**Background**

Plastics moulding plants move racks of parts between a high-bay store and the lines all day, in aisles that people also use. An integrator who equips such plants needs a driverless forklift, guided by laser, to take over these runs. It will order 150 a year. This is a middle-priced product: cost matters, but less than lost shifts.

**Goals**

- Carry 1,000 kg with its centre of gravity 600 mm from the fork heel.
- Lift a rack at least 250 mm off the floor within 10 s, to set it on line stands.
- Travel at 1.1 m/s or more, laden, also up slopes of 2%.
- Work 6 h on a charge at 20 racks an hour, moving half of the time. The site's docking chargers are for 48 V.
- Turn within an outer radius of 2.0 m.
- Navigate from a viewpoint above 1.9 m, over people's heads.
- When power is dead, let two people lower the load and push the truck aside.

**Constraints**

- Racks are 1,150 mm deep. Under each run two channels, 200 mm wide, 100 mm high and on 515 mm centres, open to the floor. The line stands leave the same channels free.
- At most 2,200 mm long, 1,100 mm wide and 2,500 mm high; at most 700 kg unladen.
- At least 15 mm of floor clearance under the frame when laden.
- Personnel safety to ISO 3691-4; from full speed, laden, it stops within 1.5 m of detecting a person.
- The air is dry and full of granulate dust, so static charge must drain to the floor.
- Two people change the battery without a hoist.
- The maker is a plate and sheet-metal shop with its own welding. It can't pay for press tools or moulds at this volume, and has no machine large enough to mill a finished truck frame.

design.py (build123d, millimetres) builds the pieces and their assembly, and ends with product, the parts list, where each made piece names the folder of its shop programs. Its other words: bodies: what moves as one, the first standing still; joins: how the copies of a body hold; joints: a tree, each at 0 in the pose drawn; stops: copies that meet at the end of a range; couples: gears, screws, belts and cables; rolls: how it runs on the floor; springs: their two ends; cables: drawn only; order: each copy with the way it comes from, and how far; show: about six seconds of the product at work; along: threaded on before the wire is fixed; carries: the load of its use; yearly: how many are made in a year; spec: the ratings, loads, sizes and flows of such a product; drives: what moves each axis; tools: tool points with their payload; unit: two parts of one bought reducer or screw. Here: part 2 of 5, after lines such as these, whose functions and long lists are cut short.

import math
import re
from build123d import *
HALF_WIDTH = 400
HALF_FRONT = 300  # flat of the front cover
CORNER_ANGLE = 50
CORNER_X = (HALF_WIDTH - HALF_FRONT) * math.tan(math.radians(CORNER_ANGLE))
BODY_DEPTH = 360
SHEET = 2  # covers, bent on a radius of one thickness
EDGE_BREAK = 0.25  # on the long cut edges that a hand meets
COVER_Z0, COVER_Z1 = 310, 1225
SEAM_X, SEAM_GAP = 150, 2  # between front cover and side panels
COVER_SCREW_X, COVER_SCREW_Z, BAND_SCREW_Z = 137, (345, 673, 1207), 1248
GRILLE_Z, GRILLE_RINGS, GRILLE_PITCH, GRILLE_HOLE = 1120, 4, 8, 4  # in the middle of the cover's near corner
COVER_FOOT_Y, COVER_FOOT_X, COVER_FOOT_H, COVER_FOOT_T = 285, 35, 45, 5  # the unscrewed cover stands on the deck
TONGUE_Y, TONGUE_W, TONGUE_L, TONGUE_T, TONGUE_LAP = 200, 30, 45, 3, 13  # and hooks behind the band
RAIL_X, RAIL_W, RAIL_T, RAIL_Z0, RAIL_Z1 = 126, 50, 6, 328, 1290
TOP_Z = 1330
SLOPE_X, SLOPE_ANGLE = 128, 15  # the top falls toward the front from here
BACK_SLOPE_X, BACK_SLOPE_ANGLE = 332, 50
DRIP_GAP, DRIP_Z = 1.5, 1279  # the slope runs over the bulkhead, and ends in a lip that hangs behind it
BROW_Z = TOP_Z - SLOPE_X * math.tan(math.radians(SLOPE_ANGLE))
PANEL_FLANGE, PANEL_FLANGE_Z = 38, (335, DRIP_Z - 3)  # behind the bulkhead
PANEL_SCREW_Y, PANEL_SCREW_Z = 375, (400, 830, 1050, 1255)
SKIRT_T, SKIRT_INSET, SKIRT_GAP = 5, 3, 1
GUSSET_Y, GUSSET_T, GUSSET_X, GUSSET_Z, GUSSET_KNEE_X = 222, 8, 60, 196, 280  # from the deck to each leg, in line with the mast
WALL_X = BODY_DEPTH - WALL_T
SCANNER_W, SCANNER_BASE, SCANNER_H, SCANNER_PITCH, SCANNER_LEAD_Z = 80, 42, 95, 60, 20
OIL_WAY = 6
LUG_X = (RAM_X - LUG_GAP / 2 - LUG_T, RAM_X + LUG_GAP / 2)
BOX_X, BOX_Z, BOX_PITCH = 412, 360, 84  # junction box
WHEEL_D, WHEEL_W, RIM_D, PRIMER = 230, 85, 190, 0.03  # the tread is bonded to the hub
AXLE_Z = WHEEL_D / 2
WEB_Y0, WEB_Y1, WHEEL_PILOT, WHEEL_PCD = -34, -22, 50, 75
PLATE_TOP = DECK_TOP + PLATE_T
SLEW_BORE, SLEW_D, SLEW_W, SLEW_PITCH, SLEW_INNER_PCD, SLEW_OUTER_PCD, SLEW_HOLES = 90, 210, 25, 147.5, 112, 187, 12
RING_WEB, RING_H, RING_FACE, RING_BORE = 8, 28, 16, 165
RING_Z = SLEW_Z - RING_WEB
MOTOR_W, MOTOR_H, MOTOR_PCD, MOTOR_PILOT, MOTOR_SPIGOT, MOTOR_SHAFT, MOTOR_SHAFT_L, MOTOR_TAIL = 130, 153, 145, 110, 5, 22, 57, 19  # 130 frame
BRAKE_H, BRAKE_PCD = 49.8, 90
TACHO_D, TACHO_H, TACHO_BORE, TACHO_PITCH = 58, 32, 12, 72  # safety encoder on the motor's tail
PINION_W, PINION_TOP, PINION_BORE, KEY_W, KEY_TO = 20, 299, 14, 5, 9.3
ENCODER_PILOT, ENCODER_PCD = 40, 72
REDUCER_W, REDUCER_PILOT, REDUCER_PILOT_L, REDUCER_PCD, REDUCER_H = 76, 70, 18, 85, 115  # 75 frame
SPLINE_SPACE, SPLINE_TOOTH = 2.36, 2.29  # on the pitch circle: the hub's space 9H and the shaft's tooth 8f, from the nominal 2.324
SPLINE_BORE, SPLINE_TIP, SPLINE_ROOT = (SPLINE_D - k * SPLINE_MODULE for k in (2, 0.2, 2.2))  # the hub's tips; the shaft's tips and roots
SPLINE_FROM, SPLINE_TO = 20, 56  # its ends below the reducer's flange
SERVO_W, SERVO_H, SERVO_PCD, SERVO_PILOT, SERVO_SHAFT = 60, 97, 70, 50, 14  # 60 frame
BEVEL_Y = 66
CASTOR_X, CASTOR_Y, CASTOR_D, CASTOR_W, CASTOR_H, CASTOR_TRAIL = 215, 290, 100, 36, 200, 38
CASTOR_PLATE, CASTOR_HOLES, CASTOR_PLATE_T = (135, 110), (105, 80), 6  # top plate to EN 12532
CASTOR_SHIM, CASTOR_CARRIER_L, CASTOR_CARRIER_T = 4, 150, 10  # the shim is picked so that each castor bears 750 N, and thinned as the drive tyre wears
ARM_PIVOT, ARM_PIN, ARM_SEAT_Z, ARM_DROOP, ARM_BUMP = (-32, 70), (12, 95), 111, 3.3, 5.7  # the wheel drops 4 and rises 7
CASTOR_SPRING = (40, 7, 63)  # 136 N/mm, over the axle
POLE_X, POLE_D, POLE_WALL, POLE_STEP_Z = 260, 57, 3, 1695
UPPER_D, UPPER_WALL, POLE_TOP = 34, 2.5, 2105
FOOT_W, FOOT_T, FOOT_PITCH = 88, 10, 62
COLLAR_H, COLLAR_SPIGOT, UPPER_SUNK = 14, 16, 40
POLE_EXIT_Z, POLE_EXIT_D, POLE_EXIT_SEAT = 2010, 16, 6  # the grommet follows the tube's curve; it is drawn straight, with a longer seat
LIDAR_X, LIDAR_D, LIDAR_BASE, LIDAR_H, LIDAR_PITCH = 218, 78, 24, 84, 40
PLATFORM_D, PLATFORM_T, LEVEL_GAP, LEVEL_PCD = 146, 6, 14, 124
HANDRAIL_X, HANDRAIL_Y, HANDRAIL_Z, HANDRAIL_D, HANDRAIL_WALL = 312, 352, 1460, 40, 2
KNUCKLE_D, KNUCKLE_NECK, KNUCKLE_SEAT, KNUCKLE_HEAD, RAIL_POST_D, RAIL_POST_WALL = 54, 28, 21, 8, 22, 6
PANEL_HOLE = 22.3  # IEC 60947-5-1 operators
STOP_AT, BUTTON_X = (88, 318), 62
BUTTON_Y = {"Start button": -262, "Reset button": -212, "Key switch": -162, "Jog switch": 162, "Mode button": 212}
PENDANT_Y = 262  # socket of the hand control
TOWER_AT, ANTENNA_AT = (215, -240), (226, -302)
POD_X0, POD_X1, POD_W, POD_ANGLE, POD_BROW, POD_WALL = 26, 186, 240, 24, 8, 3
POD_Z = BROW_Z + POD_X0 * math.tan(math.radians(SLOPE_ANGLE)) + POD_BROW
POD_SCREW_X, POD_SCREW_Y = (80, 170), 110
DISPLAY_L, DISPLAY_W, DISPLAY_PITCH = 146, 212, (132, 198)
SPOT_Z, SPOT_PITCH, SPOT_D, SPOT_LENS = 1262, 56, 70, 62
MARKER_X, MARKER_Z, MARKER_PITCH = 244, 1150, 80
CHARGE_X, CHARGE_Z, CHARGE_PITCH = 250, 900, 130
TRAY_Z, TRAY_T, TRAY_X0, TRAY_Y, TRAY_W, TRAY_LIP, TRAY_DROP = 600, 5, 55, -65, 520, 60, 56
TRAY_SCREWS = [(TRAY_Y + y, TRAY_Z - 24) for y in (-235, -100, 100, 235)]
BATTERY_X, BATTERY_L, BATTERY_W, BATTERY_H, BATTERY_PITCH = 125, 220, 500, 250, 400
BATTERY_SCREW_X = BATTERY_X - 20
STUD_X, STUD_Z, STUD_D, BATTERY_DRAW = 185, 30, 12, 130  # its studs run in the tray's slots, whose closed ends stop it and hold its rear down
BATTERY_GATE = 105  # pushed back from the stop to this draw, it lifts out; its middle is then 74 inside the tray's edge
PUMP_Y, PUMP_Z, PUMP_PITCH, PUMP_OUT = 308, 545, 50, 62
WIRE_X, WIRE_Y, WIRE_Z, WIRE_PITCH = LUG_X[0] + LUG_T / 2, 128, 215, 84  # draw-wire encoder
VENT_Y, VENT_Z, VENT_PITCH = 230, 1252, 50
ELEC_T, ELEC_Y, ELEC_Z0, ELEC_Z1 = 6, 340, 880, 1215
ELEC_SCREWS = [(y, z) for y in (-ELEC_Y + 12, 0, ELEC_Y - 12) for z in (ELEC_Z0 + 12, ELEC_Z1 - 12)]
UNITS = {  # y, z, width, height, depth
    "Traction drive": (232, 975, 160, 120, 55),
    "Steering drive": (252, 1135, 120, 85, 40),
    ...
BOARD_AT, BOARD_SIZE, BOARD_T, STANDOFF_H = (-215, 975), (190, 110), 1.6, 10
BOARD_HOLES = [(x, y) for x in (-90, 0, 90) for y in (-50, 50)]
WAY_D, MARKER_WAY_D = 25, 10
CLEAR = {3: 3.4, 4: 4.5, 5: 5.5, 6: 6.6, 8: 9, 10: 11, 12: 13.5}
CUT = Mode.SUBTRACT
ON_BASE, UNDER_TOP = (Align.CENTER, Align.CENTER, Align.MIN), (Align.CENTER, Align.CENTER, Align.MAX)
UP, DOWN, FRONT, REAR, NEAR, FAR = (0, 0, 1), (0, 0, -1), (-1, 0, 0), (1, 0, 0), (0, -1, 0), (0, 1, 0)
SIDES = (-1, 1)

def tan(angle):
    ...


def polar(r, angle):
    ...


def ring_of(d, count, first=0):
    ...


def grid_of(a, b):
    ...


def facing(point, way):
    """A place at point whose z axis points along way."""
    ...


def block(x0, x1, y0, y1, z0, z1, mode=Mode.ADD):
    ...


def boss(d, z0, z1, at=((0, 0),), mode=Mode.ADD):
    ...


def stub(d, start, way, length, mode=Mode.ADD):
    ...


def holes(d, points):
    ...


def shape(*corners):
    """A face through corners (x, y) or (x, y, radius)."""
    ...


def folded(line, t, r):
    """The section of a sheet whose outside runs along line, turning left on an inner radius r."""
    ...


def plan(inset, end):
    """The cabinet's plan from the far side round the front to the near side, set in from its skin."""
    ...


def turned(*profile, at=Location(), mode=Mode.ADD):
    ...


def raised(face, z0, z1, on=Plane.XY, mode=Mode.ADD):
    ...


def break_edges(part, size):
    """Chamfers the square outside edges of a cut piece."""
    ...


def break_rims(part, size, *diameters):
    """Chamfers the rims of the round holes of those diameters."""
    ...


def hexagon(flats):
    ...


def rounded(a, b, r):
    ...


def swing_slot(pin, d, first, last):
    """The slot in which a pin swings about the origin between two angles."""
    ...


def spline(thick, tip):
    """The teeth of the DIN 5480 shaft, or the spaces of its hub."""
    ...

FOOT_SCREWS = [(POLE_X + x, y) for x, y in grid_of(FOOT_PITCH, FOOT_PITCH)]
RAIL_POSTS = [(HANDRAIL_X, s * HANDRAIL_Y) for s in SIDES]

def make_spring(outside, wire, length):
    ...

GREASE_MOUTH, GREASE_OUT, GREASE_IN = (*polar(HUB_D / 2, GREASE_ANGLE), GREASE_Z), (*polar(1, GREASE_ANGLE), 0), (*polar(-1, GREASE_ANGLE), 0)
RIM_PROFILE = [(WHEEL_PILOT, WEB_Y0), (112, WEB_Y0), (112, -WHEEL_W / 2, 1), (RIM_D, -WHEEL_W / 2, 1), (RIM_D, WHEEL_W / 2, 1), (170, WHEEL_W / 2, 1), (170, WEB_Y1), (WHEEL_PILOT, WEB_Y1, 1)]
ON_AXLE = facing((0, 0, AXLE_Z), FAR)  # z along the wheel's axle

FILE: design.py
def make_wheel_hub():
    with BuildPart() as hub:
        turned(*RIM_PROFILE)
        boss(CLEAR[10], WEB_Y0, WEB_Y1, ring_of(WHEEL_PCD, 6), CUT)
    return hub.part


def make_drive_tyre():
    with BuildPart() as tyre:
        turned((RIM_D + 2 * PRIMER, -WHEEL_W / 2), (WHEEL_D, -WHEEL_W / 2, 4), (WHEEL_D, WHEEL_W / 2, 4), (RIM_D + 2 * PRIMER, WHEEL_W / 2))
    return tyre.part


def make_slewing_outer():
    track, middle = SLEW_PITCH + 0.5, SLEW_W / 2
    with BuildPart() as ring:
        turned((track, 0), (SLEW_D, 0, 1.2), (SLEW_D, SLEW_W, 1.2), (track, SLEW_W), (track, middle + 7), (track + 14, middle), (track, middle - 7))
        boss(CLEAR[8], 0, SLEW_W, ring_of(SLEW_OUTER_PCD, SLEW_HOLES), CUT)
        boss(14, SLEW_W - 8.6, SLEW_W, ring_of(SLEW_OUTER_PCD, SLEW_HOLES), CUT)
    return ring.part


def make_slewing_inner():
    track, middle = SLEW_PITCH - 0.5, SLEW_W / 2
    with BuildPart() as ring:
        turned((SLEW_BORE, 0, 1.2), (track, 0), (track, middle - 7), (SLEW_PITCH, middle - 7), (SLEW_PITCH + 14, middle), (SLEW_PITCH, middle + 7), (track, middle + 7), (track, SLEW_W), (SLEW_BORE, SLEW_W, 1.2))
        boss(8, 0, SLEW_W, ring_of(SLEW_INNER_PCD, SLEW_HOLES), CUT)
        for way in (GREASE_IN, GREASE_OUT):  # grease holes, from the bore to the raceway
            stub(3, (0, 0, middle), way, SLEW_D / 2, CUT)
    return ring.part


def make_gearbox_case():
    """Stands on the floor under the steering axis, as does its input shaft."""
    flange = RING_Z - 20
    with BuildPart() as case:
        turned((0, flange), (236, flange, 3), (236, RING_Z), (RING_BORE - 0.05, RING_Z), (RING_BORE - 0.05, RING_Z + 5, 1), (56, RING_Z + 5), (56, 292, 1), (0, 292))
        raised(shape((-28, -30, 20), (28, -30, 20), (60, 50, 20), (60, 108, 25), (0, 128, 60), (-60, 108, 25), (-60, 50, 20)), 234, flange + 4)  # over the helical stage
        with BuildSketch(Plane.XZ.offset(-48)):
            add(shape((-60, AXLE_Z - 60, 59), (60, AXLE_Z - 60, 59), (60, 236), (-60, 236)))
        extrude(amount=-58)
        turned((0, -7), (96, -7, 2), (116, 48), (0, 48), at=ON_AXLE)  # nose
        turned((0, 106), (104, 106), (100, 111), (0, 111), at=ON_AXLE)  # cover
        raised(hexagon(14), 106, 113, Plane.XZ.rotated((0, 0, 180)).shift_origin((0, 0, 200)))  # filler and breather
        raised(hexagon(12), 111, 116, Plane.XZ.rotated((0, 0, 180)).shift_origin((0, 0, 76)))  # drain plug
        turned((0, -7), (52, -7), (52, 0), (62, 0), (62, 18), (52, 18), (52, 30), (62, 30), (62, 48), (52, 48), (52, 54), (108, 54), (108, 99), (0, 99), at=ON_AXLE, mode=CUT)
        turned((0, 238), (29, 238), (29, 254), (34.1, 254), (34.1, 270), (44, 270), (44, 280), (34.1, 280), (34.1, 292), (0, 292), mode=CUT)
        turned((0, 150), (25, 150), (25, 172), (18.1, 172), (18.1, 186), (25, 186), (25, 222), (18.1, 222), (18.1, 238), (108, 238), (108, 253), (0, 253), at=Location((0, BEVEL_Y, 0)), mode=CUT)
        boss(8, RING_Z - 14, RING_Z, ring_of(SLEW_OUTER_PCD, SLEW_HOLES), CUT)
    return case.part


def make_gearbox_input():
    with BuildPart() as shaft:
        turned((0, 239), (26, 239), (26, 255), (34, 255), (34, 270.1), (43, 270.1), (43, 279.9), (34, 279.9), (34, 312), (MOTOR_SHAFT, 312, 0.5), (MOTOR_SHAFT, 269), (0, 269))
        block(0, 13.8, -3, 3, 269, 312, CUT)
    return shaft.part


def make_gearbox_bevel_shaft():
    with BuildPart() as shaft:
        turned((0, 149), (16, 149), (22, 165), (22, 171.9), (18, 171.9), (18, 238.1), (26, 238.1), (26, 240), (105, 240), (105, 252), (0, 252))
    return shaft.part


def make_gearbox_output():
    with BuildPart() as shaft:
        turned((0, WEB_Y0 + 1), (WHEEL_PILOT - 0.04, WEB_Y0 + 1, 1), (WHEEL_PILOT - 0.04, WEB_Y1), (100, WEB_Y1, 1), (100, -8), (35, -8), (35, 48), (42, 48), (42, 74.5), (68, 74.5), (100, 77.5), (100, 90), (0, 90))
        boss(10, WEB_Y1, -8, ring_of(WHEEL_PCD, 6), CUT)
    return shaft.part


def make_taper_cone():
    with BuildPart() as cone:  # 32007
        turned((35, 0), (56.8, 0), (49.8, 18), (35, 18))
    return cone.part


def make_taper_cup():
    with BuildPart() as cup:
        turned((56.9, 0), (62, 0), (62, 18), (49.9, 18))
    return cup.part


def make_output_seal():
    with BuildPart() as seal:
        turned((35.1, 0), (52, 0), (52, 6.5), (48, 6.5), (48, 2), (39, 2), (39, 6), (35.1, 6))
    return seal.part


def servo_case(width, height, pcd, screw, flange, pilot, spigot, shaft):
    """A square motor frame with its corners relieved for the screws, hollow for the rotor."""
    corners = ring_of(pcd, 4, 45)
    raised(rounded(width, width, width / 10), 0, height)
    boss(2.6 * screw, flange, height, corners, CUT)
    for x, y in corners:
        block(x - math.copysign(1.3 * screw, x), math.copysign(width, x), y, math.copysign(width, y), flange, height, CUT)
        block(x, math.copysign(width, x), y - math.copysign(1.3 * screw, y), math.copysign(width, y), flange, height, CUT)
    boss(CLEAR[screw], 0, flange, corners, CUT)
    boss(pilot - 0.04, -spigot, 0)
    boss(0.55 * width + 1, flange + 3.9, height - 27.9, mode=CUT)
    boss(shaft + 0.1, -spigot, flange + 4, mode=CUT)


def make_traction_motor():
    with BuildPart() as motor:
        servo_case(MOTOR_W, MOTOR_H, MOTOR_PCD, 8, 12, MOTOR_PILOT, MOTOR_SPIGOT, MOTOR_SHAFT)
        block(-34, 34, -MOTOR_W / 2 - 26, -MOTOR_W / 2, 82, 116)  # terminal box
        block(-16, 16, -MOTOR_W / 2 - 16, -MOTOR_W / 2, 128, 148)  # encoder socket
        for s in SIDES:
            for y in range(-30, 31, 10):
                block(s * (MOTOR_W / 2 - 4), s * MOTOR_W, y - 2, y + 2, 18, 112, CUT)  # cooling ribs
        boss(MOTOR_TAIL + 0.1, MOTOR_H - 28, MOTOR_H, mode=CUT)
        boss(5, MOTOR_H - 14, MOTOR_H, ring_of(BRAKE_PCD, 3, 90), CUT)
    return motor.part


def make_traction_rotor():
    shaft, tail, seat, end = MOTOR_SHAFT - 0.02, MOTOR_TAIL - 0.02, TACHO_BORE - 0.02, MOTOR_H + BRAKE_H + TACHO_H - 8
    with BuildPart() as rotor:
        turned((0, -MOTOR_SHAFT_L), (shaft, -MOTOR_SHAFT_L, 1), (shaft, 16), (0.55 * MOTOR_W, 16), (0.55 * MOTOR_W, MOTOR_H - 28), (tail, MOTOR_H - 28), (tail, MOTOR_H + 29, 1), (seat, MOTOR_H + 29), (seat, end, 0.5), (0, end))
        block(0, 13.5, -2.98, 2.98, 3 - MOTOR_SHAFT_L, -18)  # keys
        block(0, 12, -2.98, 2.98, MOTOR_H + 9, MOTOR_H + 27)
        block(0, 7.5, -1.98, 1.98, end - 18, end - 2)
    return rotor.part


def make_tacho_case():
    with BuildPart() as case:
        raised(rounded(TACHO_PITCH + 12, 30, 5), 0, 1)  # stator coupling
        turned((0, 1), (TACHO_D, 1), (TACHO_D, TACHO_H, 2), (0, TACHO_H))
        stub(12, (0, 0, TACHO_H / 2), FAR, TACHO_D / 2 + 12)  # socket
        turned((0, 0), (24.1, 0), (24.1, 8), (30, 8), (30, 20), (24.1, 20), (24.1, TACHO_H - 4), (0, TACHO_H - 4), mode=CUT)
        boss(CLEAR[4], 0, 1, [(s * TACHO_PITCH / 2, 0) for s in SIDES], CUT)
    return case.part


def make_tacho_sleeve():
    with BuildPart() as sleeve:
        turned((TACHO_BORE, 1), (24, 1), (24, 8.1), (29, 8.1), (29, 19.9), (24, 19.9), (24, TACHO_H - 5), (TACHO_BORE, TACHO_H - 5))
        block(0, 7.8, -2, 2, 0, TACHO_H, CUT)
    return sleeve.part


def make_reducer_case():
    with BuildPart() as case:
        raised(Rot(0, 0, 45) * rounded(REDUCER_W, REDUCER_W, 8), 0, 8)
        turned((0, -REDUCER_PILOT_L), (REDUCER_PILOT - 0.03, -REDUCER_PILOT_L, 1), (REDUCER_PILOT - 0.03, 0), (68, 0), (68, REDUCER_H - 24), (0, REDUCER_H - 24))
        raised(rounded(SERVO_W, SERVO_W, 6), REDUCER_H - 24, REDUCER_H)
        turned((0, -REDUCER_PILOT_L), (30.1, -REDUCER_PILOT_L), (30.1, 24), (58, 24), (58, 80), (28.1, 80), (28.1, REDUCER_H - 4), (SERVO_PILOT, REDUCER_H - 4), (SERVO_PILOT, REDUCER_H), (0, REDUCER_H), mode=CUT)
        boss(CLEAR[6], 0, 8, ring_of(REDUCER_PCD, 4), CUT)
        boss(5, REDUCER_H - 12, REDUCER_H, ring_of(SERVO_PCD, 4, 45), CUT)
    return case.part


def make_reducer_output():
    with BuildPart() as shaft:
        turned((0, -SPLINE_FROM), (30, -SPLINE_FROM), (30, 24.1), (56, 24.1), (56, 56), (0, 56))
        raised(spline(SPLINE_TOOTH, SPLINE_TIP), -SPLINE_TO, -SPLINE_FROM)  # DIN 5480 W22 x 1.25 x 30 x 16 x 8f
        boss(8, -SPLINE_TO, 19 - SPLINE_TO, mode=CUT)
    return shaft.part


def make_encoder_shaft():
    shoulder = PINION_TOP - PLATE_TOP
    end = shoulder - PINION_W + 0.5
    with BuildPart() as shaft:
        turned((0, end), (PINION_BORE - 0.02, end, 0.5), (PINION_BORE - 0.02, shoulder), (20, shoulder), (20, 12.1), (40, 12.1), (40, 16), (0, 16))
        block(0, KEY_TO - 0.3, 0.07 - KEY_W / 2, KEY_W / 2 - 0.07, end + 2, shoulder - 1)
        boss(5, end, end + 14, mode=CUT)
    return shaft.part


def make_reducer_input():
    with BuildPart() as sun:
        turned((0, 56.2), (56, 56.2), (56, 79.9), (28, 79.9), (28, REDUCER_H - 5), (SERVO_SHAFT, REDUCER_H - 5, 0.5), (SERVO_SHAFT, REDUCER_H - 32), (0, REDUCER_H - 32))
        block(0, KEY_TO, -KEY_W / 2, KEY_W / 2, REDUCER_H - 32, REDUCER_H, CUT)
    return sun.part


def make_steering_motor():
    with BuildPart() as motor:
        servo_case(SERVO_W, SERVO_H, SERVO_PCD, 5, 8, SERVO_PILOT, 3, SERVO_SHAFT)
        block(-SERVO_W / 2 - 14, -SERVO_W / 2, -11, 11, 48, 68)  # power socket
        block(-SERVO_W / 2 - 12, -SERVO_W / 2, -9, 9, 78, 94)  # encoder socket
    return motor.part


def make_steering_rotor():
    with BuildPart() as rotor:
        turned((0, -30), (SERVO_SHAFT - 0.02, -30, 0.5), (SERVO_SHAFT - 0.02, 12), (0.55 * SERVO_W, 12), (0.55 * SERVO_W, SERVO_H - 28), (0, SERVO_H - 28))
        block(0, KEY_TO - 0.3, 0.02 - KEY_W / 2, KEY_W / 2 - 0.02, -28, -8)
    return rotor.part


def make_encoder_case():
    with BuildPart() as case:
        turned((0, -32), (ENCODER_PILOT - 0.03, -32, 1), (ENCODER_PILOT - 0.03, 0), (84, 0), (84, 8, 0.5), (50, 8), (50, 46, 2), (12, 46), (12, 58), (0, 58))
        boss(CLEAR[5], 0, 8, ring_of(ENCODER_PCD, 4), CUT)
        turned((0, -32), (20.1, -32), (20.1, 12), (42, 12), (42, 16.1), (0, 16.1), mode=CUT)
    return case.part


# ================================================================ sprung castors
CASTOR_CARRIER_Z = CASTOR_H + CASTOR_SHIM
CROWN_Z = ARM_SEAT_Z + CASTOR_SPRING[2]
CASTOR_AXLE = (CASTOR_TRAIL, CASTOR_D / 2)
ARM_HALF, CASTOR_FORK_HALF = 25, 30.5


def make_castor_carrier():
    with BuildPart() as carrier:  # between gusset and cheek
        block(-CASTOR_CARRIER_L / 2, CASTOR_CARRIER_L / 2, GUSSET_Y + GUSSET_T / 2 - CASTOR_Y, HALF_WIDTH - SKIRT_INSET - SKIRT_T - CASTOR_Y, 0, CASTOR_CARRIER_T)
        boss(10, 0, CASTOR_CARRIER_T, grid_of(*CASTOR_HOLES), CUT)
    return carrier.part


def make_castor_shim():
    with BuildPart() as shim:
        with BuildSketch():
            RectangleRounded(*CASTOR_PLATE, 12)
            holes(CLEAR[10], grid_of(*CASTOR_HOLES))
        extrude(amount=CASTOR_SHIM)
    return shim.part


def make_castor_plate():
    """Stands on the floor under the swivel's axis, as do fork, arm and wheel."""
    under = CASTOR_H - CASTOR_PLATE_T
    with BuildPart() as plate:
        raised(rounded(*CASTOR_PLATE, 12), under, CASTOR_H)
        boss(CLEAR[10], under, CASTOR_H, grid_of(*CASTOR_HOLES), CUT)
        turned((0, CROWN_Z - 6), (28, CROWN_Z - 6, 2), (28, CROWN_Z - 0.1), (16, CROWN_Z - 0.1), (16, under - 7), (90, under - 7), (84, under), (0, under))  # king pin and upper race
    return plate.part


def make_castor_fork():
    half, crown = CASTOR_FORK_HALF, CROWN_Z + 6
    with BuildPart() as fork:
        raised(shape((-46, crown), (-46, ARM_PIVOT[1] - 14, 14), (-12, ARM_PIVOT[1] - 14, 14), (34, ARM_PIN[1] - 6, 14), (34, 140, 20), (60, CROWN_Z), (60, crown)), -half, half, Plane.XZ)
        block(-60, 70, -ARM_HALF - 0.5, ARM_HALF + 0.5, 0, CROWN_Z, CUT)
        turned((0, crown), (84, crown), (90, CASTOR_H - CASTOR_PLATE_T - 7.1), (0, CASTOR_H - CASTOR_PLATE_T - 7.1))  # lower race
        boss(16.2, CROWN_Z, CASTOR_H, mode=CUT)
        boss(24, CROWN_Z - 8, CROWN_Z, [(CASTOR_TRAIL, 0)])  # holds the spring
        stub(12, (ARM_PIVOT[0], -half, ARM_PIVOT[1]), FAR, 2 * half)  # pivot bolt, with its head and nut
        for s in SIDES:
            raised(Pos(*ARM_PIVOT) * hexagon(18), s * (half + 4) - 4, s * (half + 4) + 4, Plane.XZ)
        with BuildSketch(Plane.XZ.shift_origin((ARM_PIVOT[0], 0, ARM_PIVOT[1]))):
            swing_slot(Vector(*ARM_PIN) - Vector(*ARM_PIVOT), 10, -ARM_DROOP, ARM_BUMP)
        extrude(amount=half, both=True, mode=CUT)
    return fork.part


def make_castor_arm():
    (px, pz), (ax, az) = ARM_PIVOT, CASTOR_AXLE
    with BuildPart() as arm:
        raised(shape((px - 13, pz - 11, 12), (ax + 22, az - 20, 16), (ax + 22, ARM_SEAT_Z), (0, ARM_SEAT_Z, 8), (px - 13, pz + 11, 12)), -ARM_HALF, ARM_HALF, Plane.XZ)
        block(-60, 70, 4 - ARM_HALF, ARM_HALF - 4, 0, ARM_SEAT_Z - 6, CUT)
        boss(24, ARM_SEAT_Z, ARM_SEAT_Z + 8, [(ax, 0)])  # holds the spring
        stub(12.2, (px, -ARM_HALF, pz), FAR, 2 * ARM_HALF, CUT)
        stub(12, (ax, -ARM_HALF, az), FAR, 2 * ARM_HALF)  # axle, with its head and nut
        for s in SIDES:
            raised(Pos(ax, az) * hexagon(18), s * (ARM_HALF + 4) - 4, s * (ARM_HALF + 4) + 4, Plane.XZ)
            stub(10, (ARM_PIN[0], s * ARM_HALF, ARM_PIN[1]), (0, s, 0), CASTOR_FORK_HALF - ARM_HALF)  # stop pins
    return arm.part


def make_castor_wheel():
    half, hub = CASTOR_W / 2, ARM_HALF - 4.2
    side = ((12.2, hub), (30, hub), (30, half - 8), (74, half - 8), (74, half), (CASTOR_D, half, 3))
    with BuildPart() as wheel:
        turned(*side, *[(d, -z, *chamfer) for d, z, *chamfer in side[::-1]], at=facing((CASTOR_AXLE[0], 0, CASTOR_AXLE[1]), FAR))
    return wheel.part


def make_castor_spring():
    return make_spring(*CASTOR_SPRING)


# ================================================================ hood and cover
SLOPE = Location((SLOPE_X, 0, TOP_Z), (0, -SLOPE_ANGLE, 0))
POD_FACE = Location((POD_X0, 0, POD_Z), (0, -POD_ANGLE, 0)) * Location(((POD_X1 - POD_X0) / 2 / math.cos(math.radians(POD_ANGLE)), 0, 0))


def on_top(x, y):
    """The place on the hood's top over (x, y)."""
    return SLOPE * Location(((x - SLOPE_X) / math.cos(math.radians(SLOPE_ANGLE)), y, 0)) if x < SLOPE_X else Location((x, y, TOP_Z))


OPERATORS = [on_top(STOP_AT[0], s * STOP_AT[1]) for s in SIDES] + [on_top(BUTTON_X, y) for y in BUTTON_Y.values()]
PENDANT = on_top(BUTTON_X, PENDANT_Y)
POD_SCREWS = [on_top(x, s * POD_SCREW_Y) for x in POD_SCREW_X for s in SIDES]
DISPLAY_SCREWS = [POD_FACE * Location((x, y, 0)) for x, y in grid_of(*DISPLAY_PITCH)]


def make_front_cover(edge=EDGE_BREAK):
    corner = Plane((CORNER_X / 2, -(HALF_FRONT + HALF_WIDTH) / 2, GRILLE_Z), x_dir=UP, z_dir=(*polar(1, CORNER_ANGLE), 0))
    with BuildPart() as cover:
        raised(folded(plan(0, SEAM_X - SEAM_GAP), SHEET, SHEET), COVER_Z0, COVER_Z1)
        for z in COVER_SCREW_Z:
            stub(CLEAR[6], (COVER_SCREW_X, -HALF_WIDTH, z), FAR, 2 * HALF_WIDTH, CUT)
        with BuildSketch(corner):  # grille
            with Locations((0, 0), *[p for k in range(1, GRILLE_RINGS + 1) for p in ring_of(2 * k * GRILLE_PITCH, 6 * k)]):
                Circle(GRILLE_HOLE / 2)
        extrude(amount=2 * SHEET, both=True, mode=CUT)
        break_rims(cover.part, edge, GRILLE_HOLE)
        break_edges(cover.part, edge)
    return cover.part


def make_cover_foot():
    with BuildPart() as foot:
        raised(shape((SHEET, 0), (COVER_FOOT_X, 0, 4), (COVER_FOOT_X, 12, 4), (SHEET + 8, COVER_FOOT_H, 4), (SHEET, COVER_FOOT_H)), 0, COVER_FOOT_T)
    return foot.part


def make_cover_tongue():
    with BuildPart() as tongue:
        raised(shape((-TONGUE_W / 2, -TONGUE_L, 2), (TONGUE_W / 2, -TONGUE_L, 2), (TONGUE_W / 2, 0, 10), (-TONGUE_W / 2, 0, 10)), 0, TONGUE_T)
    return tongue.part


def make_hood_band(edge=EDGE_BREAK):
    line = plan(0, SEAM_X - SEAM_GAP)
    with BuildPart() as band:
        raised(folded(line, SHEET, SHEET), COVER_Z1 + SEAM_GAP, TOP_Z)
        block(-1, 6, -HALF_FRONT - 1, HALF_FRONT + 1, BROW_Z + 1, TOP_Z, CUT)
        for s in SIDES:  # the top edge rises along each corner
            corner = Plane((0, s * HALF_FRONT, 0), x_dir=(*polar(1, s * (90 - CORNER_ANGLE)), 0), z_dir=(*polar(1, s * (90 - CORNER_ANGLE) - 90), 0))
            length = math.hypot(CORNER_X, HALF_WIDTH - HALF_FRONT)
            raised(shape((-2, BROW_Z + 1), (8, BROW_Z + 1), (length - 4, TOP_Z), (-2, TOP_Z)), -5, 5, corner, CUT)
            stub(CLEAR[5], (0, s * SPOT_PITCH / 2, SPOT_Z), REAR, SHEET, CUT)
        stub(18, (0, 0, SPOT_Z), REAR, SHEET, CUT)
        stub(CLEAR[6], (COVER_SCREW_X, -HALF_WIDTH, BAND_SCREW_Z), FAR, 2 * HALF_WIDTH, CUT)
        break_edges(band.part, edge)
    return band.part


def side_panel(side, edge):
    y, back, bend = side * HALF_WIDTH, BODY_DEPTH + SHEET, BODY_DEPTH - SHEET
    with BuildPart() as flange:
        raised(folded([(back - PANEL_FLANGE, -HALF_WIDTH), (back, -HALF_WIDTH), (back, PANEL_FLANGE - HALF_WIDTH)], SHEET, SHEET), *PANEL_FLANGE_Z)
        break_edges(flange.part, edge)
    with BuildPart() as panel:
        raised(shape((SEAM_X, COVER_Z0), (bend, COVER_Z0), (bend, TOP_Z - (bend - BACK_SLOPE_X) * tan(BACK_SLOPE_ANGLE)), (BACK_SLOPE_X, TOP_Z, 2 * SHEET), (SEAM_X, TOP_Z)), HALF_WIDTH - SHEET, HALF_WIDTH, Plane.XZ)
        break_edges(panel.part, edge)
        add(flange.part)
        if side > 0:
            mirror(about=Plane.XZ, mode=Mode.REPLACE)
        for z in PANEL_SCREW_Z:
            stub(CLEAR[6], (back, side * PANEL_SCREW_Y, z), FRONT, SHEET, CUT)
        for x, z, pitch, screw, way in [(MARKER_X, MARKER_Z, MARKER_PITCH, 4, MARKER_WAY_D)] + [(CHARGE_X, CHARGE_Z, CHARGE_PITCH, 6, WAY_D)] * (side > 0):
            for d, dz in ((way, 0), (CLEAR[screw], -pitch / 2), (CLEAR[screw], pitch / 2)):
                stub(d, (x, y, z + dz), (0, -side, 0), SHEET, CUT)
        break_rims(panel.part, edge, WAY_D, MARKER_WAY_D, CLEAR[4], CLEAR[6])
    return panel.part


def make_near_panel(edge=EDGE_BREAK):
    return side_panel(-1, edge)


def make_far_panel(edge=EDGE_BREAK):
    return side_panel(1, edge)


def make_top_sheet(edge=EDGE_BREAK):
    half, end = HALF_WIDTH - SHEET - 0.5, BODY_DEPTH + DRIP_GAP + SHEET
    line = [(end, DRIP_Z), (end, TOP_Z - (end - BACK_SLOPE_X) * tan(BACK_SLOPE_ANGLE)), (BACK_SLOPE_X, TOP_Z), (SLOPE_X, TOP_Z), (SHEET, BROW_Z + SHEET * tan(SLOPE_ANGLE))]
    inside = plan(SHEET + 0.6, SEAM_X)
    with BuildPart() as top:
        raised(folded(line, SHEET, SHEET), -half, half, Plane.XZ)
        for s in SIDES:
            (xa, ya), (xb, yb) = [((x - SLOPE_X) / math.cos(math.radians(SLOPE_ANGLE)), s * y) for x, y in (inside[2], inside[1])]
            raised(shape((xa - 2, ya - s * 1.6), (xb + 2, yb + s * 1.6), (xa - 2, yb + s * 1.6)), -5, 5, Plane(SLOPE), CUT)
        for d, places in ((PANEL_HOLE, OPERATORS + [PENDANT, on_top(*TOWER_AT)]), (4, POD_SCREWS), (CLEAR[8], [on_top(*p) for p in (*FOOT_SCREWS, ANTENNA_AT, *RAIL_POSTS)]), (40, [on_top(POLE_X, 0)]), (60, [on_top(85, 0)])):
            with Locations(*places):
                Cylinder(d / 2, 3 * SHEET, mode=CUT)
        break_edges(top.part, edge)
    return top.part

def make_cover_rail():
    with BuildPart() as rail:
        with BuildSketch():
            add(shape((RAIL_X, RAIL_Z0, 3), (RAIL_X + RAIL_W, RAIL_Z0, 3), (RAIL_X + RAIL_W, RAIL_Z1, 3), (RAIL_X, RAIL_Z1, 3)))
            holes(6, [(COVER_SCREW_X, z) for z in (*COVER_SCREW_Z, BAND_SCREW_Z)])
        extrude(amount=RAIL_T)
    return rail.part


def make_display_pod():
    ridge, low = POD_Z + (POD_X1 - POD_X0) * tan(POD_ANGLE), BROW_Z - 5
    side = lambda w, r: shape((POD_X0 + w, low), (POD_X1 - w, low), (POD_X1 - w, ridge - 1.55 * w, r), (POD_X0 + w, POD_Z - 0.65 * w, r / 2))
    with BuildPart() as pod:
        raised(side(0, 8), -POD_W / 2, POD_W / 2, Plane.XZ)
        raised(side(POD_WALL, 5), POD_WALL - POD_W / 2, POD_W / 2 - POD_WALL, Plane.XZ, CUT)
        with Locations(*POD_SCREWS):
            Box(12, 16, 12, align=ON_BASE)
        with Locations(*DISPLAY_SCREWS):
            Cylinder(4.5, 10.5, align=UNDER_TOP)
            Cylinder(1.35, 10.5, align=UNDER_TOP, mode=CUT)
        with Locations(*POD_SCREWS):
            Cylinder(1.35, 12, align=ON_BASE, mode=CUT)
        raised(rounded(DISPLAY_L - 26, DISPLAY_W - 26, 4), -POD_WALL - 1, 1, Plane(POD_FACE), CUT)
        raised(shape((0, BROW_Z), (SLOPE_X, TOP_Z), (POD_X1 + 5, TOP_Z), (POD_X1 + 5, low - 5), (0, low - 5)), -POD_W, POD_W, Plane.XZ, CUT)  # seat on the hood
    return pod.part


# ================================================================ pole and handrail
POLE_Z = TOP_Z + FOOT_T
COLLAR_PROFILE = [(UPPER_D + 0.2, -COLLAR_SPIGOT), (POLE_D - 2 * POLE_WALL - 0.3, -COLLAR_SPIGOT, 1), (POLE_D - 2 * POLE_WALL - 0.3, 0), (POLE_D, 0), (POLE_D, COLLAR_H, 4), (UPPER_D + 0.2, COLLAR_H, 0.5)]
LEVEL_SCREWS = ring_of(LEVEL_PCD, 3, 90)
BAR_L = 2 * (HANDRAIL_Y - KNUCKLE_NECK)
KNUCKLE_SPIGOT = (HANDRAIL_D - 2 * HANDRAIL_WALL - 0.3, 16)


def make_pole_foot():
    with BuildPart() as foot:
        with BuildSketch():
            RectangleRounded(FOOT_W, FOOT_W, 12)
            holes(CLEAR[8], grid_of(FOOT_PITCH, FOOT_PITCH))
            holes(WAY_D, [(0, 0)])
        extrude(amount=FOOT_T)
    return foot.part


def make_tube(d, wall, length):
    with BuildPart() as tube:
        boss(d, 0, length)
        boss(d - 2 * wall, 0, length, mode=CUT)
    return tube.part


def make_lower_pole():
    return make_tube(POLE_D, POLE_WALL, POLE_STEP_Z - COLLAR_H - POLE_Z)


def make_upper_pole():
    start = POLE_STEP_Z - UPPER_SUNK
    with BuildPart() as pole:
        add(make_tube(UPPER_D, UPPER_WALL, POLE_TOP - start))
        stub(POLE_EXIT_D, (0, 0, POLE_EXIT_Z - start), FRONT, UPPER_D, CUT)
    return pole.part


def make_pole_collar():
    with BuildPart() as collar:
        turned(*COLLAR_PROFILE)
    return collar.part


def make_platform():
    with BuildPart() as platform:
        with BuildSketch():
            Circle(PLATFORM_D / 2)
            holes(5, LEVEL_SCREWS)
        extrude(amount=PLATFORM_T)
    return platform.part


def make_levelling_plate():
    with BuildPart() as plate:
        with BuildSketch():
            Circle(PLATFORM_D / 2)
            holes(CLEAR[5], LEVEL_SCREWS)
            holes(CLEAR[4], grid_of(LIDAR_PITCH, LIDAR_PITCH))
        extrude(amount=PLATFORM_T)
    return plate.part


def make_handrail_bar():
    return make_tube(HANDRAIL_D, HANDRAIL_WALL, BAR_L)


def make_knuckle():
    spigot, length = KNUCKLE_SPIGOT
    with BuildPart() as knuckle:
        Sphere(KNUCKLE_D / 2)
        turned((0, 0), (HANDRAIL_D, 0), (HANDRAIL_D, KNUCKLE_NECK), (spigot, KNUCKLE_NECK), (spigot, KNUCKLE_NECK + length, 1), (0, KNUCKLE_NECK + length))
        stub(RAIL_POST_D + 0.5, (KNUCKLE_SEAT, 0, 0), REAR, 10, CUT)
        stub(CLEAR[8], (KNUCKLE_SEAT, 0, 0), FRONT, KNUCKLE_D, CUT)
        stub(14, (-KNUCKLE_HEAD, 0, 0), FRONT, KNUCKLE_D, CUT)  # the screw goes in from above
    return knuckle.part


def make_rail_post():
    return make_tube(RAIL_POST_D, RAIL_POST_WALL, HANDRAIL_Z - KNUCKLE_SEAT - TOP_Z)


# ================================================================ battery tray, electrical plate and board
def unit_ears(name):
    """The two screws of a unit, about its middle."""
    _, _, width, height, _ = UNITS[name]
    return [(s * (width / 2 - 12), s * (height / 2 + 7)) for s in SIDES]


UNIT_SCREWS = [(y - u, z + v) for name, (y, z, *_) in UNITS.items() for u, v in unit_ears(name)]
STANDOFFS = [(BOARD_AT[0] + u, BOARD_AT[1] + v) for u, v in BOARD_HOLES]
BATTERY_SCREWS = [(BATTERY_SCREW_X, TRAY_Y + s * BATTERY_PITCH / 2) for s in SIDES]


def make_battery_tray():
    half, back = TRAY_W / 2, WALL_X - 2 * TRAY_T
    with BuildPart() as tray:
        raised(folded([(WALL_X, -TRAY_DROP), (WALL_X, 0), (TRAY_X0, 0)], TRAY_T, TRAY_T), -half, half, Plane.XZ)
        for s in SIDES:  # guides
            edge = s * (half + 2 * TRAY_T)
            line = [(s * half, -TRAY_T), (edge, -TRAY_T), (edge, TRAY_LIP)][::s]
            raised(folded(line, TRAY_T, TRAY_T), TRAY_X0, back - 8, Plane.YZ)
        home, play = BATTERY_X + STUD_X, STUD_D / 2 + 1
        gate, out, low, high = home - BATTERY_GATE, home - BATTERY_DRAW, STUD_Z - play, STUD_Z + play
        raised(shape((home + play, low, 6), (home + play, high, 6), (gate + play, high, 4), (gate + play, TRAY_LIP), (gate - play, TRAY_LIP), (gate - play, high, 2), (out - play, high, 6), (out - play, low, 6)),
               -TRAY_W, TRAY_W, Plane.XZ, CUT)  # slots of the studs
        for y, z in TRAY_SCREWS:
            stub(CLEAR[5], (WALL_X, y - TRAY_Y, z - TRAY_Z), FRONT, TRAY_T, CUT)
        boss(5, -TRAY_T, 0, [(x, y - TRAY_Y) for x, y in BATTERY_SCREWS], CUT)
    return tray.part


def make_electrical_plate():
    with BuildPart() as plate:
        with BuildSketch():
            add(shape((-ELEC_Y, ELEC_Z0, 6), (ELEC_Y, ELEC_Z0, 6), (ELEC_Y, ELEC_Z1, 6), (-ELEC_Y, ELEC_Z1, 6)))
            holes(CLEAR[6], ELEC_SCREWS)
            holes(4, UNIT_SCREWS)
            holes(3, STANDOFFS)
        extrude(amount=ELEC_T)
    return plate.part


def make_io_board():
    with BuildPart() as board:
        with BuildSketch():
            Rectangle(*BOARD_SIZE)
            holes(3.2, BOARD_HOLES)
        extrude(amount=BOARD_T)
    return board.part


# ================================================================ bought units
def unit_terminal(name, k, count):
    """The k-th of a row of sockets across a unit's face, about its middle."""
    _, _, width, _, _ = UNITS[name]
    return (k - (count - 1) / 2) * (width - 8) / count


SOCKETS = {"Traction drive": 6, "Steering drive": 6, "Converter": 4, "Pump contactor": 3, "Main contactor": 3, "Main fuse": 2, "Charge fuse": 2, "Precharge relay": 2, "Branch fuses": 3, "Terminal block": 3,
           "Safety controller": 8, "Navigation computer": 8}


def make_unit(name):
    _, _, width, height, depth = UNITS[name]
    with BuildPart() as unit:  # drives, contactors, fuses and controllers are drawn alike, each to its overall size
        raised(rounded(width, height + 28, 4), 0, 3)
        raised(rounded(width, height, 4), 3, depth - 8)
        boss(CLEAR[4], 0, 3, unit_ears(name), CUT)
        with Locations(*[(unit_terminal(name, k, SOCKETS[name]), s * height / 4, depth - 8) for k in range(SOCKETS[name]) for s in SIDES]):
            Box(11, 14, 8, align=ON_BASE)  # two rows of keyed sockets or shrouded studs
        if width > 100:
            with Locations((0, 0, depth - 8)):
                with GridLocations(10, 0, int(width / 10) - 1, 1):
                    Box(3, height / 2 - 20, 6, align=ON_BASE)  # cooling fins
    return unit.part


def make_battery():
    with BuildPart() as battery:
        with Locations((BATTERY_L / 2, 0, 0)):
            Box(BATTERY_L, BATTERY_W, BATTERY_H, align=ON_BASE)
        fillet(battery.edges().filter_by(Axis.Z), 8)
        block(-32, 0, -BATTERY_PITCH / 2 - 20, BATTERY_PITCH / 2 + 20, 0, 3)  # foot
        boss(CLEAR[5], 0, 3, [(x - BATTERY_X, y - TRAY_Y) for x, y in BATTERY_SCREWS], CUT)
        for y in (-120, 10):
            raised(folded([(0, y + 50), (-36, y + 50), (-36, y - 50), (0, y - 50)], 8, 6), 150, 166)  # handles
        for s in SIDES:  # guide stud, and a grip for each of the two who lift it
            stub(STUD_D, (STUD_X, s * BATTERY_W / 2, STUD_Z), (0, s, 0), 22)
            block(BATTERY_L / 2 - 55, BATTERY_L / 2 + 55, s * BATTERY_W / 2, s * (BATTERY_W / 2 - 30), BATTERY_H - 60, BATTERY_H - 25, CUT)
        block(-26, 0, 90, 200, 190, 226)  # power, data and charging sockets
    return battery.part


def make_power_pack():
    middle = [(-PUMP_OUT, 0)]
    with BuildPart() as pack:
        block(-2 * PUMP_OUT, 0, -50, 50, -25, 25)  # manifold with relief and check valves
        turned((0, -180), (104, -180, 8), (104, -25), (0, -25), at=Location((*middle[0], 0)))  # tank
        turned((0, 25), (100, 25), (100, 205, 8), (0, 205), at=Location((*middle[0], 0)))  # motor
        boss(12, 205, 217, [(-PUMP_OUT - 25, s * 20) for s in SIDES])  # its studs
        stub(36, (-2 * PUMP_OUT, -18, 0), FRONT, 52)  # lowering solenoid
        stub(20, (-2 * PUMP_OUT, 28, 0), FRONT, 30)  # relief valve
        stub(14, (-2 * PUMP_OUT, 8, 16), FRONT, 24)  # knob that lowers the forks by hand
        stub(22, (-PUMP_OUT - 48, 0, -55), FRONT, 22)  # filler
        stub(13.2, (-PUMP_OUT, -50, 0), FAR, 12, CUT)  # G 1/4
        for s in SIDES:
            stub(8, (0, s * PUMP_PITCH / 2, 0), FRONT, 18, CUT)
    return pack.part


def make_draw_wire_encoder():
    with BuildPart() as unit:
        raised(rounded(WIRE_PITCH + 16, 66, 5), 0, 3)
        raised(rounded(60, 66, 5), 3, LUG_X[0] + 20 - BODY_DEPTH)
        stub(14, (0, 33, WIRE_X - BODY_DEPTH), FAR, 14)  # wire outlet
        stub(12, (0, 33, 40), FAR, 14)  # socket
        boss(CLEAR[5], 0, 3, [(s * WIRE_PITCH / 2, 0) for s in SIDES], CUT)
    return unit.part


def make_junction_box():
    with BuildPart() as box:
        raised(rounded(46, BOX_PITCH + 14, 5), 0, 3)
        raised(rounded(46, 68, 5), 3, 30)
        for y in (-20, 0, 20):
            stub(13, (23, y, 16), REAR, 10)
        boss(14, 30, 40)
        boss(CLEAR[5], 0, 3, [(0, s * BOX_PITCH / 2) for s in SIDES], CUT)
    return box.part


def make_fan():
    with BuildPart() as fan:
        raised(rounded(60, 60, 4), 0, 25)
        boss(56, 0, 25, mode=CUT)
        boss(26, 0, 22)
        with Locations((0, 0, 10)):
            with PolarLocations(20, 7):
                Box(18, 1.5, 16, rotation=(40, 0, 0))
        boss(CLEAR[4], 0, 25, grid_of(VENT_PITCH, VENT_PITCH), CUT)
    return fan.part


def make_sounder():
    with BuildPart() as sounder:
        raised(rounded(60, 60, 4), 0, 3)
        turned((0, 3), (56, 3), (44, 24), (30, 24), (30, 34, 1), (0, 34))
        turned((0, 0), (50, 0), (16, 14), (0, 14), mode=CUT)
        boss(CLEAR[4], 0, 3, grid_of(VENT_PITCH, VENT_PITCH), CUT)
    return sounder.part


def make_scanner_base():
    with BuildPart() as base:
        raised(rounded(SCANNER_W, SCANNER_W, 8), 0, SCANNER_BASE)
        boss(4, 0, 10, [(s * SCANNER_PITCH / 2, 0) for s in SIDES], CUT)
        stub(12, (0, SCANNER_W / 2, SCANNER_LEAD_Z), FAR, 3)  # its lead is fixed, and has its plug above the deck
    return base.part


def make_scanner_window():
    with BuildPart() as window:
        turned((0, SCANNER_BASE), (62, SCANNER_BASE), (74, SCANNER_H - 10), (76, SCANNER_H - 10), (76, SCANNER_H, 2), (0, SCANNER_H))
    return window.part


def make_lidar_base():
    with BuildPart() as base:
        turned((0, 0), (LIDAR_D - 4, 0), (LIDAR_D - 4, 8), (LIDAR_D, 10), (LIDAR_D, LIDAR_BASE), (0, LIDAR_BASE))
        stub(14, (-30, 0, 14), FRONT, 48)  # M12 plug
        boss(4, 0, 10, grid_of(LIDAR_PITCH, LIDAR_PITCH), CUT)
    return base.part


def make_lidar_window():
    with BuildPart() as window:
        boss(LIDAR_D, LIDAR_BASE, LIDAR_H)
        fillet(window.edges().sort_by(Axis.Z)[-1], 5)
    return window.part


def make_display_case():
    with BuildPart() as case:
        raised(rounded(DISPLAY_L, DISPLAY_W, 7), 0, 6)
        raised(rounded(DISPLAY_L - 28, DISPLAY_W - 28, 4), -11, 0)
        block(10, 45, -60, 60, -18, -11)
        block(-52, 52, -86, 86, 4, 6, CUT)
        boss(4, 0, 6, grid_of(*DISPLAY_PITCH), CUT)
        boss(7.4, 3, 6, grid_of(*DISPLAY_PITCH), CUT)
    return case.part


def make_display_glass():
    with BuildPart() as glass:
        block(-50.8, 50.8, -84.8, 84.8, 4, 6)
    return glass.part


def operator_body(height):
    turned((0, -13), (22, -13), (22, 0), (29.5, 0), (29.5, height, 1.2), (0, height))


def make_stop_body():
    with BuildPart() as body:
        operator_body(11)
        boss(18.3, 5, 11, mode=CUT)
    return body.part


def make_stop_head():
    with BuildPart() as head:
        boss(40, 20, 39)
        fillet(head.edges().sort_by(Axis.Z)[-1], 9.5)
        boss(18, 5, 20)
    return head.part


def make_push_button():
    with BuildPart() as button:
        operator_body(11)
        turned((0, 11), (22, 11), (22, 16, 1.5), (0, 16))
    return button.part


def make_selector(reach):
    with BuildPart() as switch:
        operator_body(11)
        boss(22, 11, 15)
        raised(shape((-11, 15), (11, 15), (11, reach, 6), (-11, reach, 6)), -2.5, 2.5, Plane.XZ)
    return switch.part


def make_pendant_socket():
    with BuildPart() as socket:
        operator_body(4)
        turned((0, 4), (25, 4), (25, 12, 1), (0, 12))  # dust cap
    return socket.part


def make_contact_holder():
    with BuildPart() as holder:
        boss(29, -14, 0)
        raised(rounded(29.5, 29.5, 2), -18, -12)
        for s in SIDES:
            block(-19, 19, s * 0.2, s * 9.8, -45, -18)
        boss(22, -12, 0, mode=CUT)
    return holder.part


def make_tower_base():
    with BuildPart() as tower:
        turned((0, -13), (22, -13), (22, 0), (64, 0), (64, 8, 2), (56, 14), (56, 30), (60, 30), (60, 70), (57, 70), (57, 73), (60, 73), (60, 110), (57, 110), (57, 113), (52, 113), (52, 108), (55, 108), (55, 104), (0, 104))
    return tower.part


def make_tower_lens():
    with BuildPart() as lens:
        boss(60, 113, 186)
        fillet(lens.edges().sort_by(Axis.Z)[-1], 14)
        boss(52, 108, 113)
        boss(55, 104, 108)  # bayonet collar
    return lens.part


def make_antenna():
    with BuildPart() as antenna:
        turned((0, -12), (8, -12), (8, 0), (20, 0), (20, 12, 2), (13, 16), (12, 60), (8, 200, 2), (0, 200))
    return antenna.part


SPOT_HEAD = Location((0, -8, 24), (30, 0, 0))  # aimed at the floor ahead


def make_spot_lamp():
    half = SPOT_D / 2
    with BuildPart() as lamp:
        block(-half - 5, half + 5, -14, 10, 0, 6)
        for s in SIDES:  # stirrup
            raised(shape((10, 0), (10, 35, 11), (-14, 35, 11), (-14, 0)), s * (half + 2), s * (half + 5), Plane.YZ)
        stub(10, (-half - 7, -6, 22), REAR, SPOT_D + 14)
        turned((0, -12), (44, -12, 3), (SPOT_D, 0), (SPOT_D, 10, 1.5), (SPOT_LENS, 10), (SPOT_LENS, 6), (0, 6), at=SPOT_HEAD)
        boss(5, 0, 6, [(s * SPOT_PITCH / 2, 0) for s in SIDES], CUT)
        boss(12, -12, 0)  # M12 socket
    return lamp.part


def make_spot_lens():
    with BuildPart() as lens:
        turned((0, 6), (SPOT_LENS - 0.2, 6), (SPOT_LENS - 0.2, 10), (50, 13), (28, 15.5), (0, 16))
    return lens.part


def make_marker_lamp():
    with BuildPart() as lamp:
        raised(rounded(32, 110, 14), 0, 14)
        fillet(lamp.edges().group_by(Axis.Z)[-1], 7)
        boss(4, 0, 9, [(0, s * MARKER_PITCH / 2) for s in SIDES], CUT)
    return lamp.part


def make_charging_block():
    with BuildPart() as plate:
        raised(rounded(80, 170, 6), 0, 16)
        for s in SIDES:
            block(-30, 30, s * 10, s * 70, 12, 16, CUT)
            block(-33, 33, s * 7, s * 73, 12, 14, CUT)
        boss(6, 0, 11, [(0, s * CHARGE_PITCH / 2) for s in SIDES], CUT)
        boss(WAY_D - 0.5, -8, 0)  # this collar takes both leads through the panel
    return plate.part


def make_charging_pad():
    with BuildPart() as pad:
        block(-30, 30, -30, 30, 12, 17)
        block(-33, 33, -33, 33, 12, 14)
    return pad.part


def make_proximity_switch():
    with BuildPart() as switch:
        turned((0, 0), (8, 0, 0.4), (8, 45), (6, 45), (6, 52), (0, 52))
    return switch.part


def make_tip_sensor():
    with BuildPart() as sensor:
        turned((0, -40), (18, -40), (18, 0), (23, 0), (23, 4, 1), (0, 4))
    return sensor.part


# ================================================================ fasteners
CAP_HEAD = {3: (5.5, 2.5), 4: (7, 3), 5: (8.5, 4), 6: (10, 5), 8: (13, 6), 10: (16, 8), 12: (18, 10)}  # head, key
BUTTON_HEAD = {4: (7.6, 2.2, 2.5), 5: (9.5, 2.75, 3), 6: (10.5, 3.3, 4), 8: (14, 4.4, 5)}  # head, height, key


def make_screw(standard, d, length):
    with BuildPart() as screw:
        if standard == "ISO4762":
            head, key = CAP_HEAD[d]
            turned((0, -length), (d, -length, d / 12), (d, 0), (head, 0), (head, d, d / 10), (0, d))
            raised(hexagon(key), 0.45 * d, d, mode=CUT)
        elif standard == "ISO7380":
            head, height, key = BUTTON_HEAD[d]
            turned((0, -length), (d, -length, d / 12), (d, 0), (head, 0), (head, 0.15 * height), (0.8 * head, 0.62 * height), (0.45 * head, height), (0, height))
            raised(hexagon(key), 0.4 * height, height, mode=CUT)
        elif standard == "ISO4026":
            turned((0, -length), (d, -length, 0.6), (d, 0), (0, 0))
            raised(hexagon(d / 2), -d, 0, mode=CUT)
        else:
            turned((0, -length), (0.7, -length), (d, 2.8 - length), (d, 0), (6.6, 0), (6.6, 1.7), (4.5, 2.9), (0, 2.9))
            raised(rounded(3.6, 0.8, 0.2), 1.4, 3, mode=CUT)
            raised(rounded(0.8, 3.6, 0.2), 1.4, 3, mode=CUT)
    return screw.part


def make_nut(d, flats, height):
    with BuildPart() as nut:
        raised(hexagon(flats), 0, height)
        boss(d, 0, height, mode=CUT)
    return nut.part


def make_standoff():
    with BuildPart() as standoff:
        raised(hexagon(5.5), 0, STANDOFF_H)
        boss(3, -6, 0)
        boss(3, STANDOFF_H - 7, STANDOFF_H, mode=CUT)
    return standoff.part


def make_grommet(wall, hole=WAY_D, bore=17, lip=4):
    with BuildPart() as grommet:  # flange, seat and a tapered lip
        turned((bore, 2), (hole + 6, 2, 1), (hole + 6, 0), (hole, 0), (hole, -wall), (hole + 2.5, -wall), (hole - 1, -wall - lip), (bore, -wall - lip))
    return grommet.part


# ================================================================ catalogue units
HYDRAULIC_CYLINDER_BORE = 40  # bore
HYDRAULIC_CYLINDER_ROD = 25  # rod diameter
HYDRAULIC_CYLINDER_CLOSED = 475  # from pin to pin, closed
HYDRAULIC_CYLINDER_TUBE = 50  # tube's outside diameter
HYDRAULIC_CYLINDER_PIN = 20  # pin diameter
HYDRAULIC_CYLINDER_EYE = 40  # eye's or fork's outside diameter
HYDRAULIC_CYLINDER_EYE_W = 25  # width of the eye or fork, along the pin
HYDRAULIC_CYLINDER_SLOT = 0  # gap in the fork (0 = an eye)
HYDRAULIC_CYLINDER_NECK = 24.0  # from a pin to the shoulder behind it
HYDRAULIC_CYLINDER_BASE = 18  # thickness of the base
HYDRAULIC_CYLINDER_PISTON = 32  # length of the piston
HYDRAULIC_CYLINDER_GLAND = 65.0  # length of the gland that guides the rod
HYDRAULIC_CYLINDER_PORT = 13.2  # port thread's outside diameter


def hydraulic_cylinder_helper(x, way):
    with BuildPart() as end:  # an eye, or a fork when SLOT isn't 0
        with Locations(Location((x, 0, 0), (90, 0, 0))):
            Cylinder(HYDRAULIC_CYLINDER_EYE / 2, HYDRAULIC_CYLINDER_EYE_W)
        with Locations((x + way * HYDRAULIC_CYLINDER_NECK / 2, 0, 0)):
            Box(HYDRAULIC_CYLINDER_NECK, HYDRAULIC_CYLINDER_EYE_W, HYDRAULIC_CYLINDER_EYE * 0.8)
        with Locations(Location((x, 0, 0), (90, 0, 0))):
            Cylinder(HYDRAULIC_CYLINDER_PIN / 2 + 0.1, HYDRAULIC_CYLINDER_EYE_W, mode=Mode.SUBTRACT)
        if HYDRAULIC_CYLINDER_SLOT:
            with Locations((x, 0, 0)):
                Box(HYDRAULIC_CYLINDER_EYE + 3, HYDRAULIC_CYLINDER_SLOT, HYDRAULIC_CYLINDER_EYE + 3, mode=Mode.SUBTRACT)
    return end.part


def make_hydraulic_cylinder_barrel():
    front = HYDRAULIC_CYLINDER_CLOSED - HYDRAULIC_CYLINDER_NECK - 12
    with BuildPart() as barrel:
        with Locations(Location(((HYDRAULIC_CYLINDER_NECK + front) / 2, 0, 0), (0, 90, 0))):
            Cylinder(HYDRAULIC_CYLINDER_TUBE / 2, front - HYDRAULIC_CYLINDER_NECK)
        chamfer(barrel.edges().filter_by(GeomType.CIRCLE), 2)
        with BuildSketch(Plane.YZ.offset(front - 10)):
            Circle(HYDRAULIC_CYLINDER_TUBE / 2)
            Circle(HYDRAULIC_CYLINDER_TUBE / 2 - 1, mode=Mode.SUBTRACT)
        extrude(amount=1.5, mode=Mode.SUBTRACT)  # the joint of the screwed gland
        for x in (HYDRAULIC_CYLINDER_NECK + HYDRAULIC_CYLINDER_BASE + 4, front - HYDRAULIC_CYLINDER_GLAND):  # oil ports
            with Locations((x, 0, HYDRAULIC_CYLINDER_TUBE / 4 + 5)):
                Cylinder(HYDRAULIC_CYLINDER_PORT / 2 + 4, HYDRAULIC_CYLINDER_TUBE / 2 + 10)
            with Locations((x, 0, HYDRAULIC_CYLINDER_TUBE / 2 + 4)):
                Cylinder(HYDRAULIC_CYLINDER_PORT / 2, 12, mode=Mode.SUBTRACT)
            with Locations((x, 0, HYDRAULIC_CYLINDER_BORE / 2)):
                Cylinder(OIL_WAY / 2, 8, mode=Mode.SUBTRACT)  # from the port's floor into the bore
        with Locations(Location(((HYDRAULIC_CYLINDER_NECK + HYDRAULIC_CYLINDER_BASE + front - HYDRAULIC_CYLINDER_GLAND) / 2, 0, 0), (0, 90, 0))):
            Cylinder(HYDRAULIC_CYLINDER_BORE / 2, front - HYDRAULIC_CYLINDER_GLAND - HYDRAULIC_CYLINDER_NECK - HYDRAULIC_CYLINDER_BASE, mode=Mode.SUBTRACT)
        with Locations(Location((front - HYDRAULIC_CYLINDER_GLAND / 2, 0, 0), (0, 90, 0))):
            Cylinder(HYDRAULIC_CYLINDER_ROD / 2 + 0.05, HYDRAULIC_CYLINDER_GLAND + 2, mode=Mode.SUBTRACT)
        add(hydraulic_cylinder_helper(0, 1))
    return barrel.part


def make_hydraulic_cylinder_rod():
    tail = HYDRAULIC_CYLINDER_NECK + HYDRAULIC_CYLINDER_BASE
    with BuildPart() as rod:
        with Locations(Location((tail + HYDRAULIC_CYLINDER_PISTON / 2, 0, 0), (0, 90, 0))):
            Cylinder(HYDRAULIC_CYLINDER_BORE / 2 - 0.05, HYDRAULIC_CYLINDER_PISTON)
        with Locations(Location(((tail + HYDRAULIC_CYLINDER_CLOSED - HYDRAULIC_CYLINDER_NECK + 2) / 2, 0, 0), (0, 90, 0))):
            Cylinder(HYDRAULIC_CYLINDER_ROD / 2, HYDRAULIC_CYLINDER_CLOSED - HYDRAULIC_CYLINDER_NECK + 2 - tail)
        add(hydraulic_cylinder_helper(HYDRAULIC_CYLINDER_CLOSED, -1))
    return rod.part


SPRING_BRAKE_OD = 103  # coil body's diameter
SPRING_BRAKE_L = BRAKE_H  # length from the mounting face
SPRING_BRAKE_PCD = BRAKE_PCD  # circle of the three mounting screws
SPRING_BRAKE_HOLE = 5.3  # hole for a mounting screw
SPRING_BRAKE_SLEEVE = 9  # diameter of the spacer sleeves round the screws
SPRING_BRAKE_FLANGE = 7  # steel flange on z = 0, on which the disc rubs
SPRING_BRAKE_DISC = 7  # friction disc's thickness
SPRING_BRAKE_PLATE = 6  # armature plate's thickness
SPRING_BRAKE_GAP = 0.2  # air gap when braked
SPRING_BRAKE_BORE = MOTOR_TAIL  # hub's bore, H7
SPRING_BRAKE_KEY = 6  # keyway's width
SPRING_BRAKE_KH = 2.8  # keyway's depth in the hub
SPRING_BRAKE_HUB = 30  # hub's outer diameter
SPRING_BRAKE_HL = 20  # hub's length
SPRING_BRAKE_WIRE = 1.6  # lead's outer diameter
SPRING_BRAKE_SWITCH = (14, 28, 22)  # release switch on the coil body: depth, width, height


def spring_brake_helper(d, low, high):
    """Upright round bars where the three screws pass."""
    with BuildPart() as bars:
        with Locations(*[(SPRING_BRAKE_PCD / 2 * math.cos(math.radians(a)), SPRING_BRAKE_PCD / 2 * math.sin(math.radians(a)), (low + high) / 2) for a in (90, 210, 330)]):
            Cylinder(d / 2, high - low)
    return bars.part
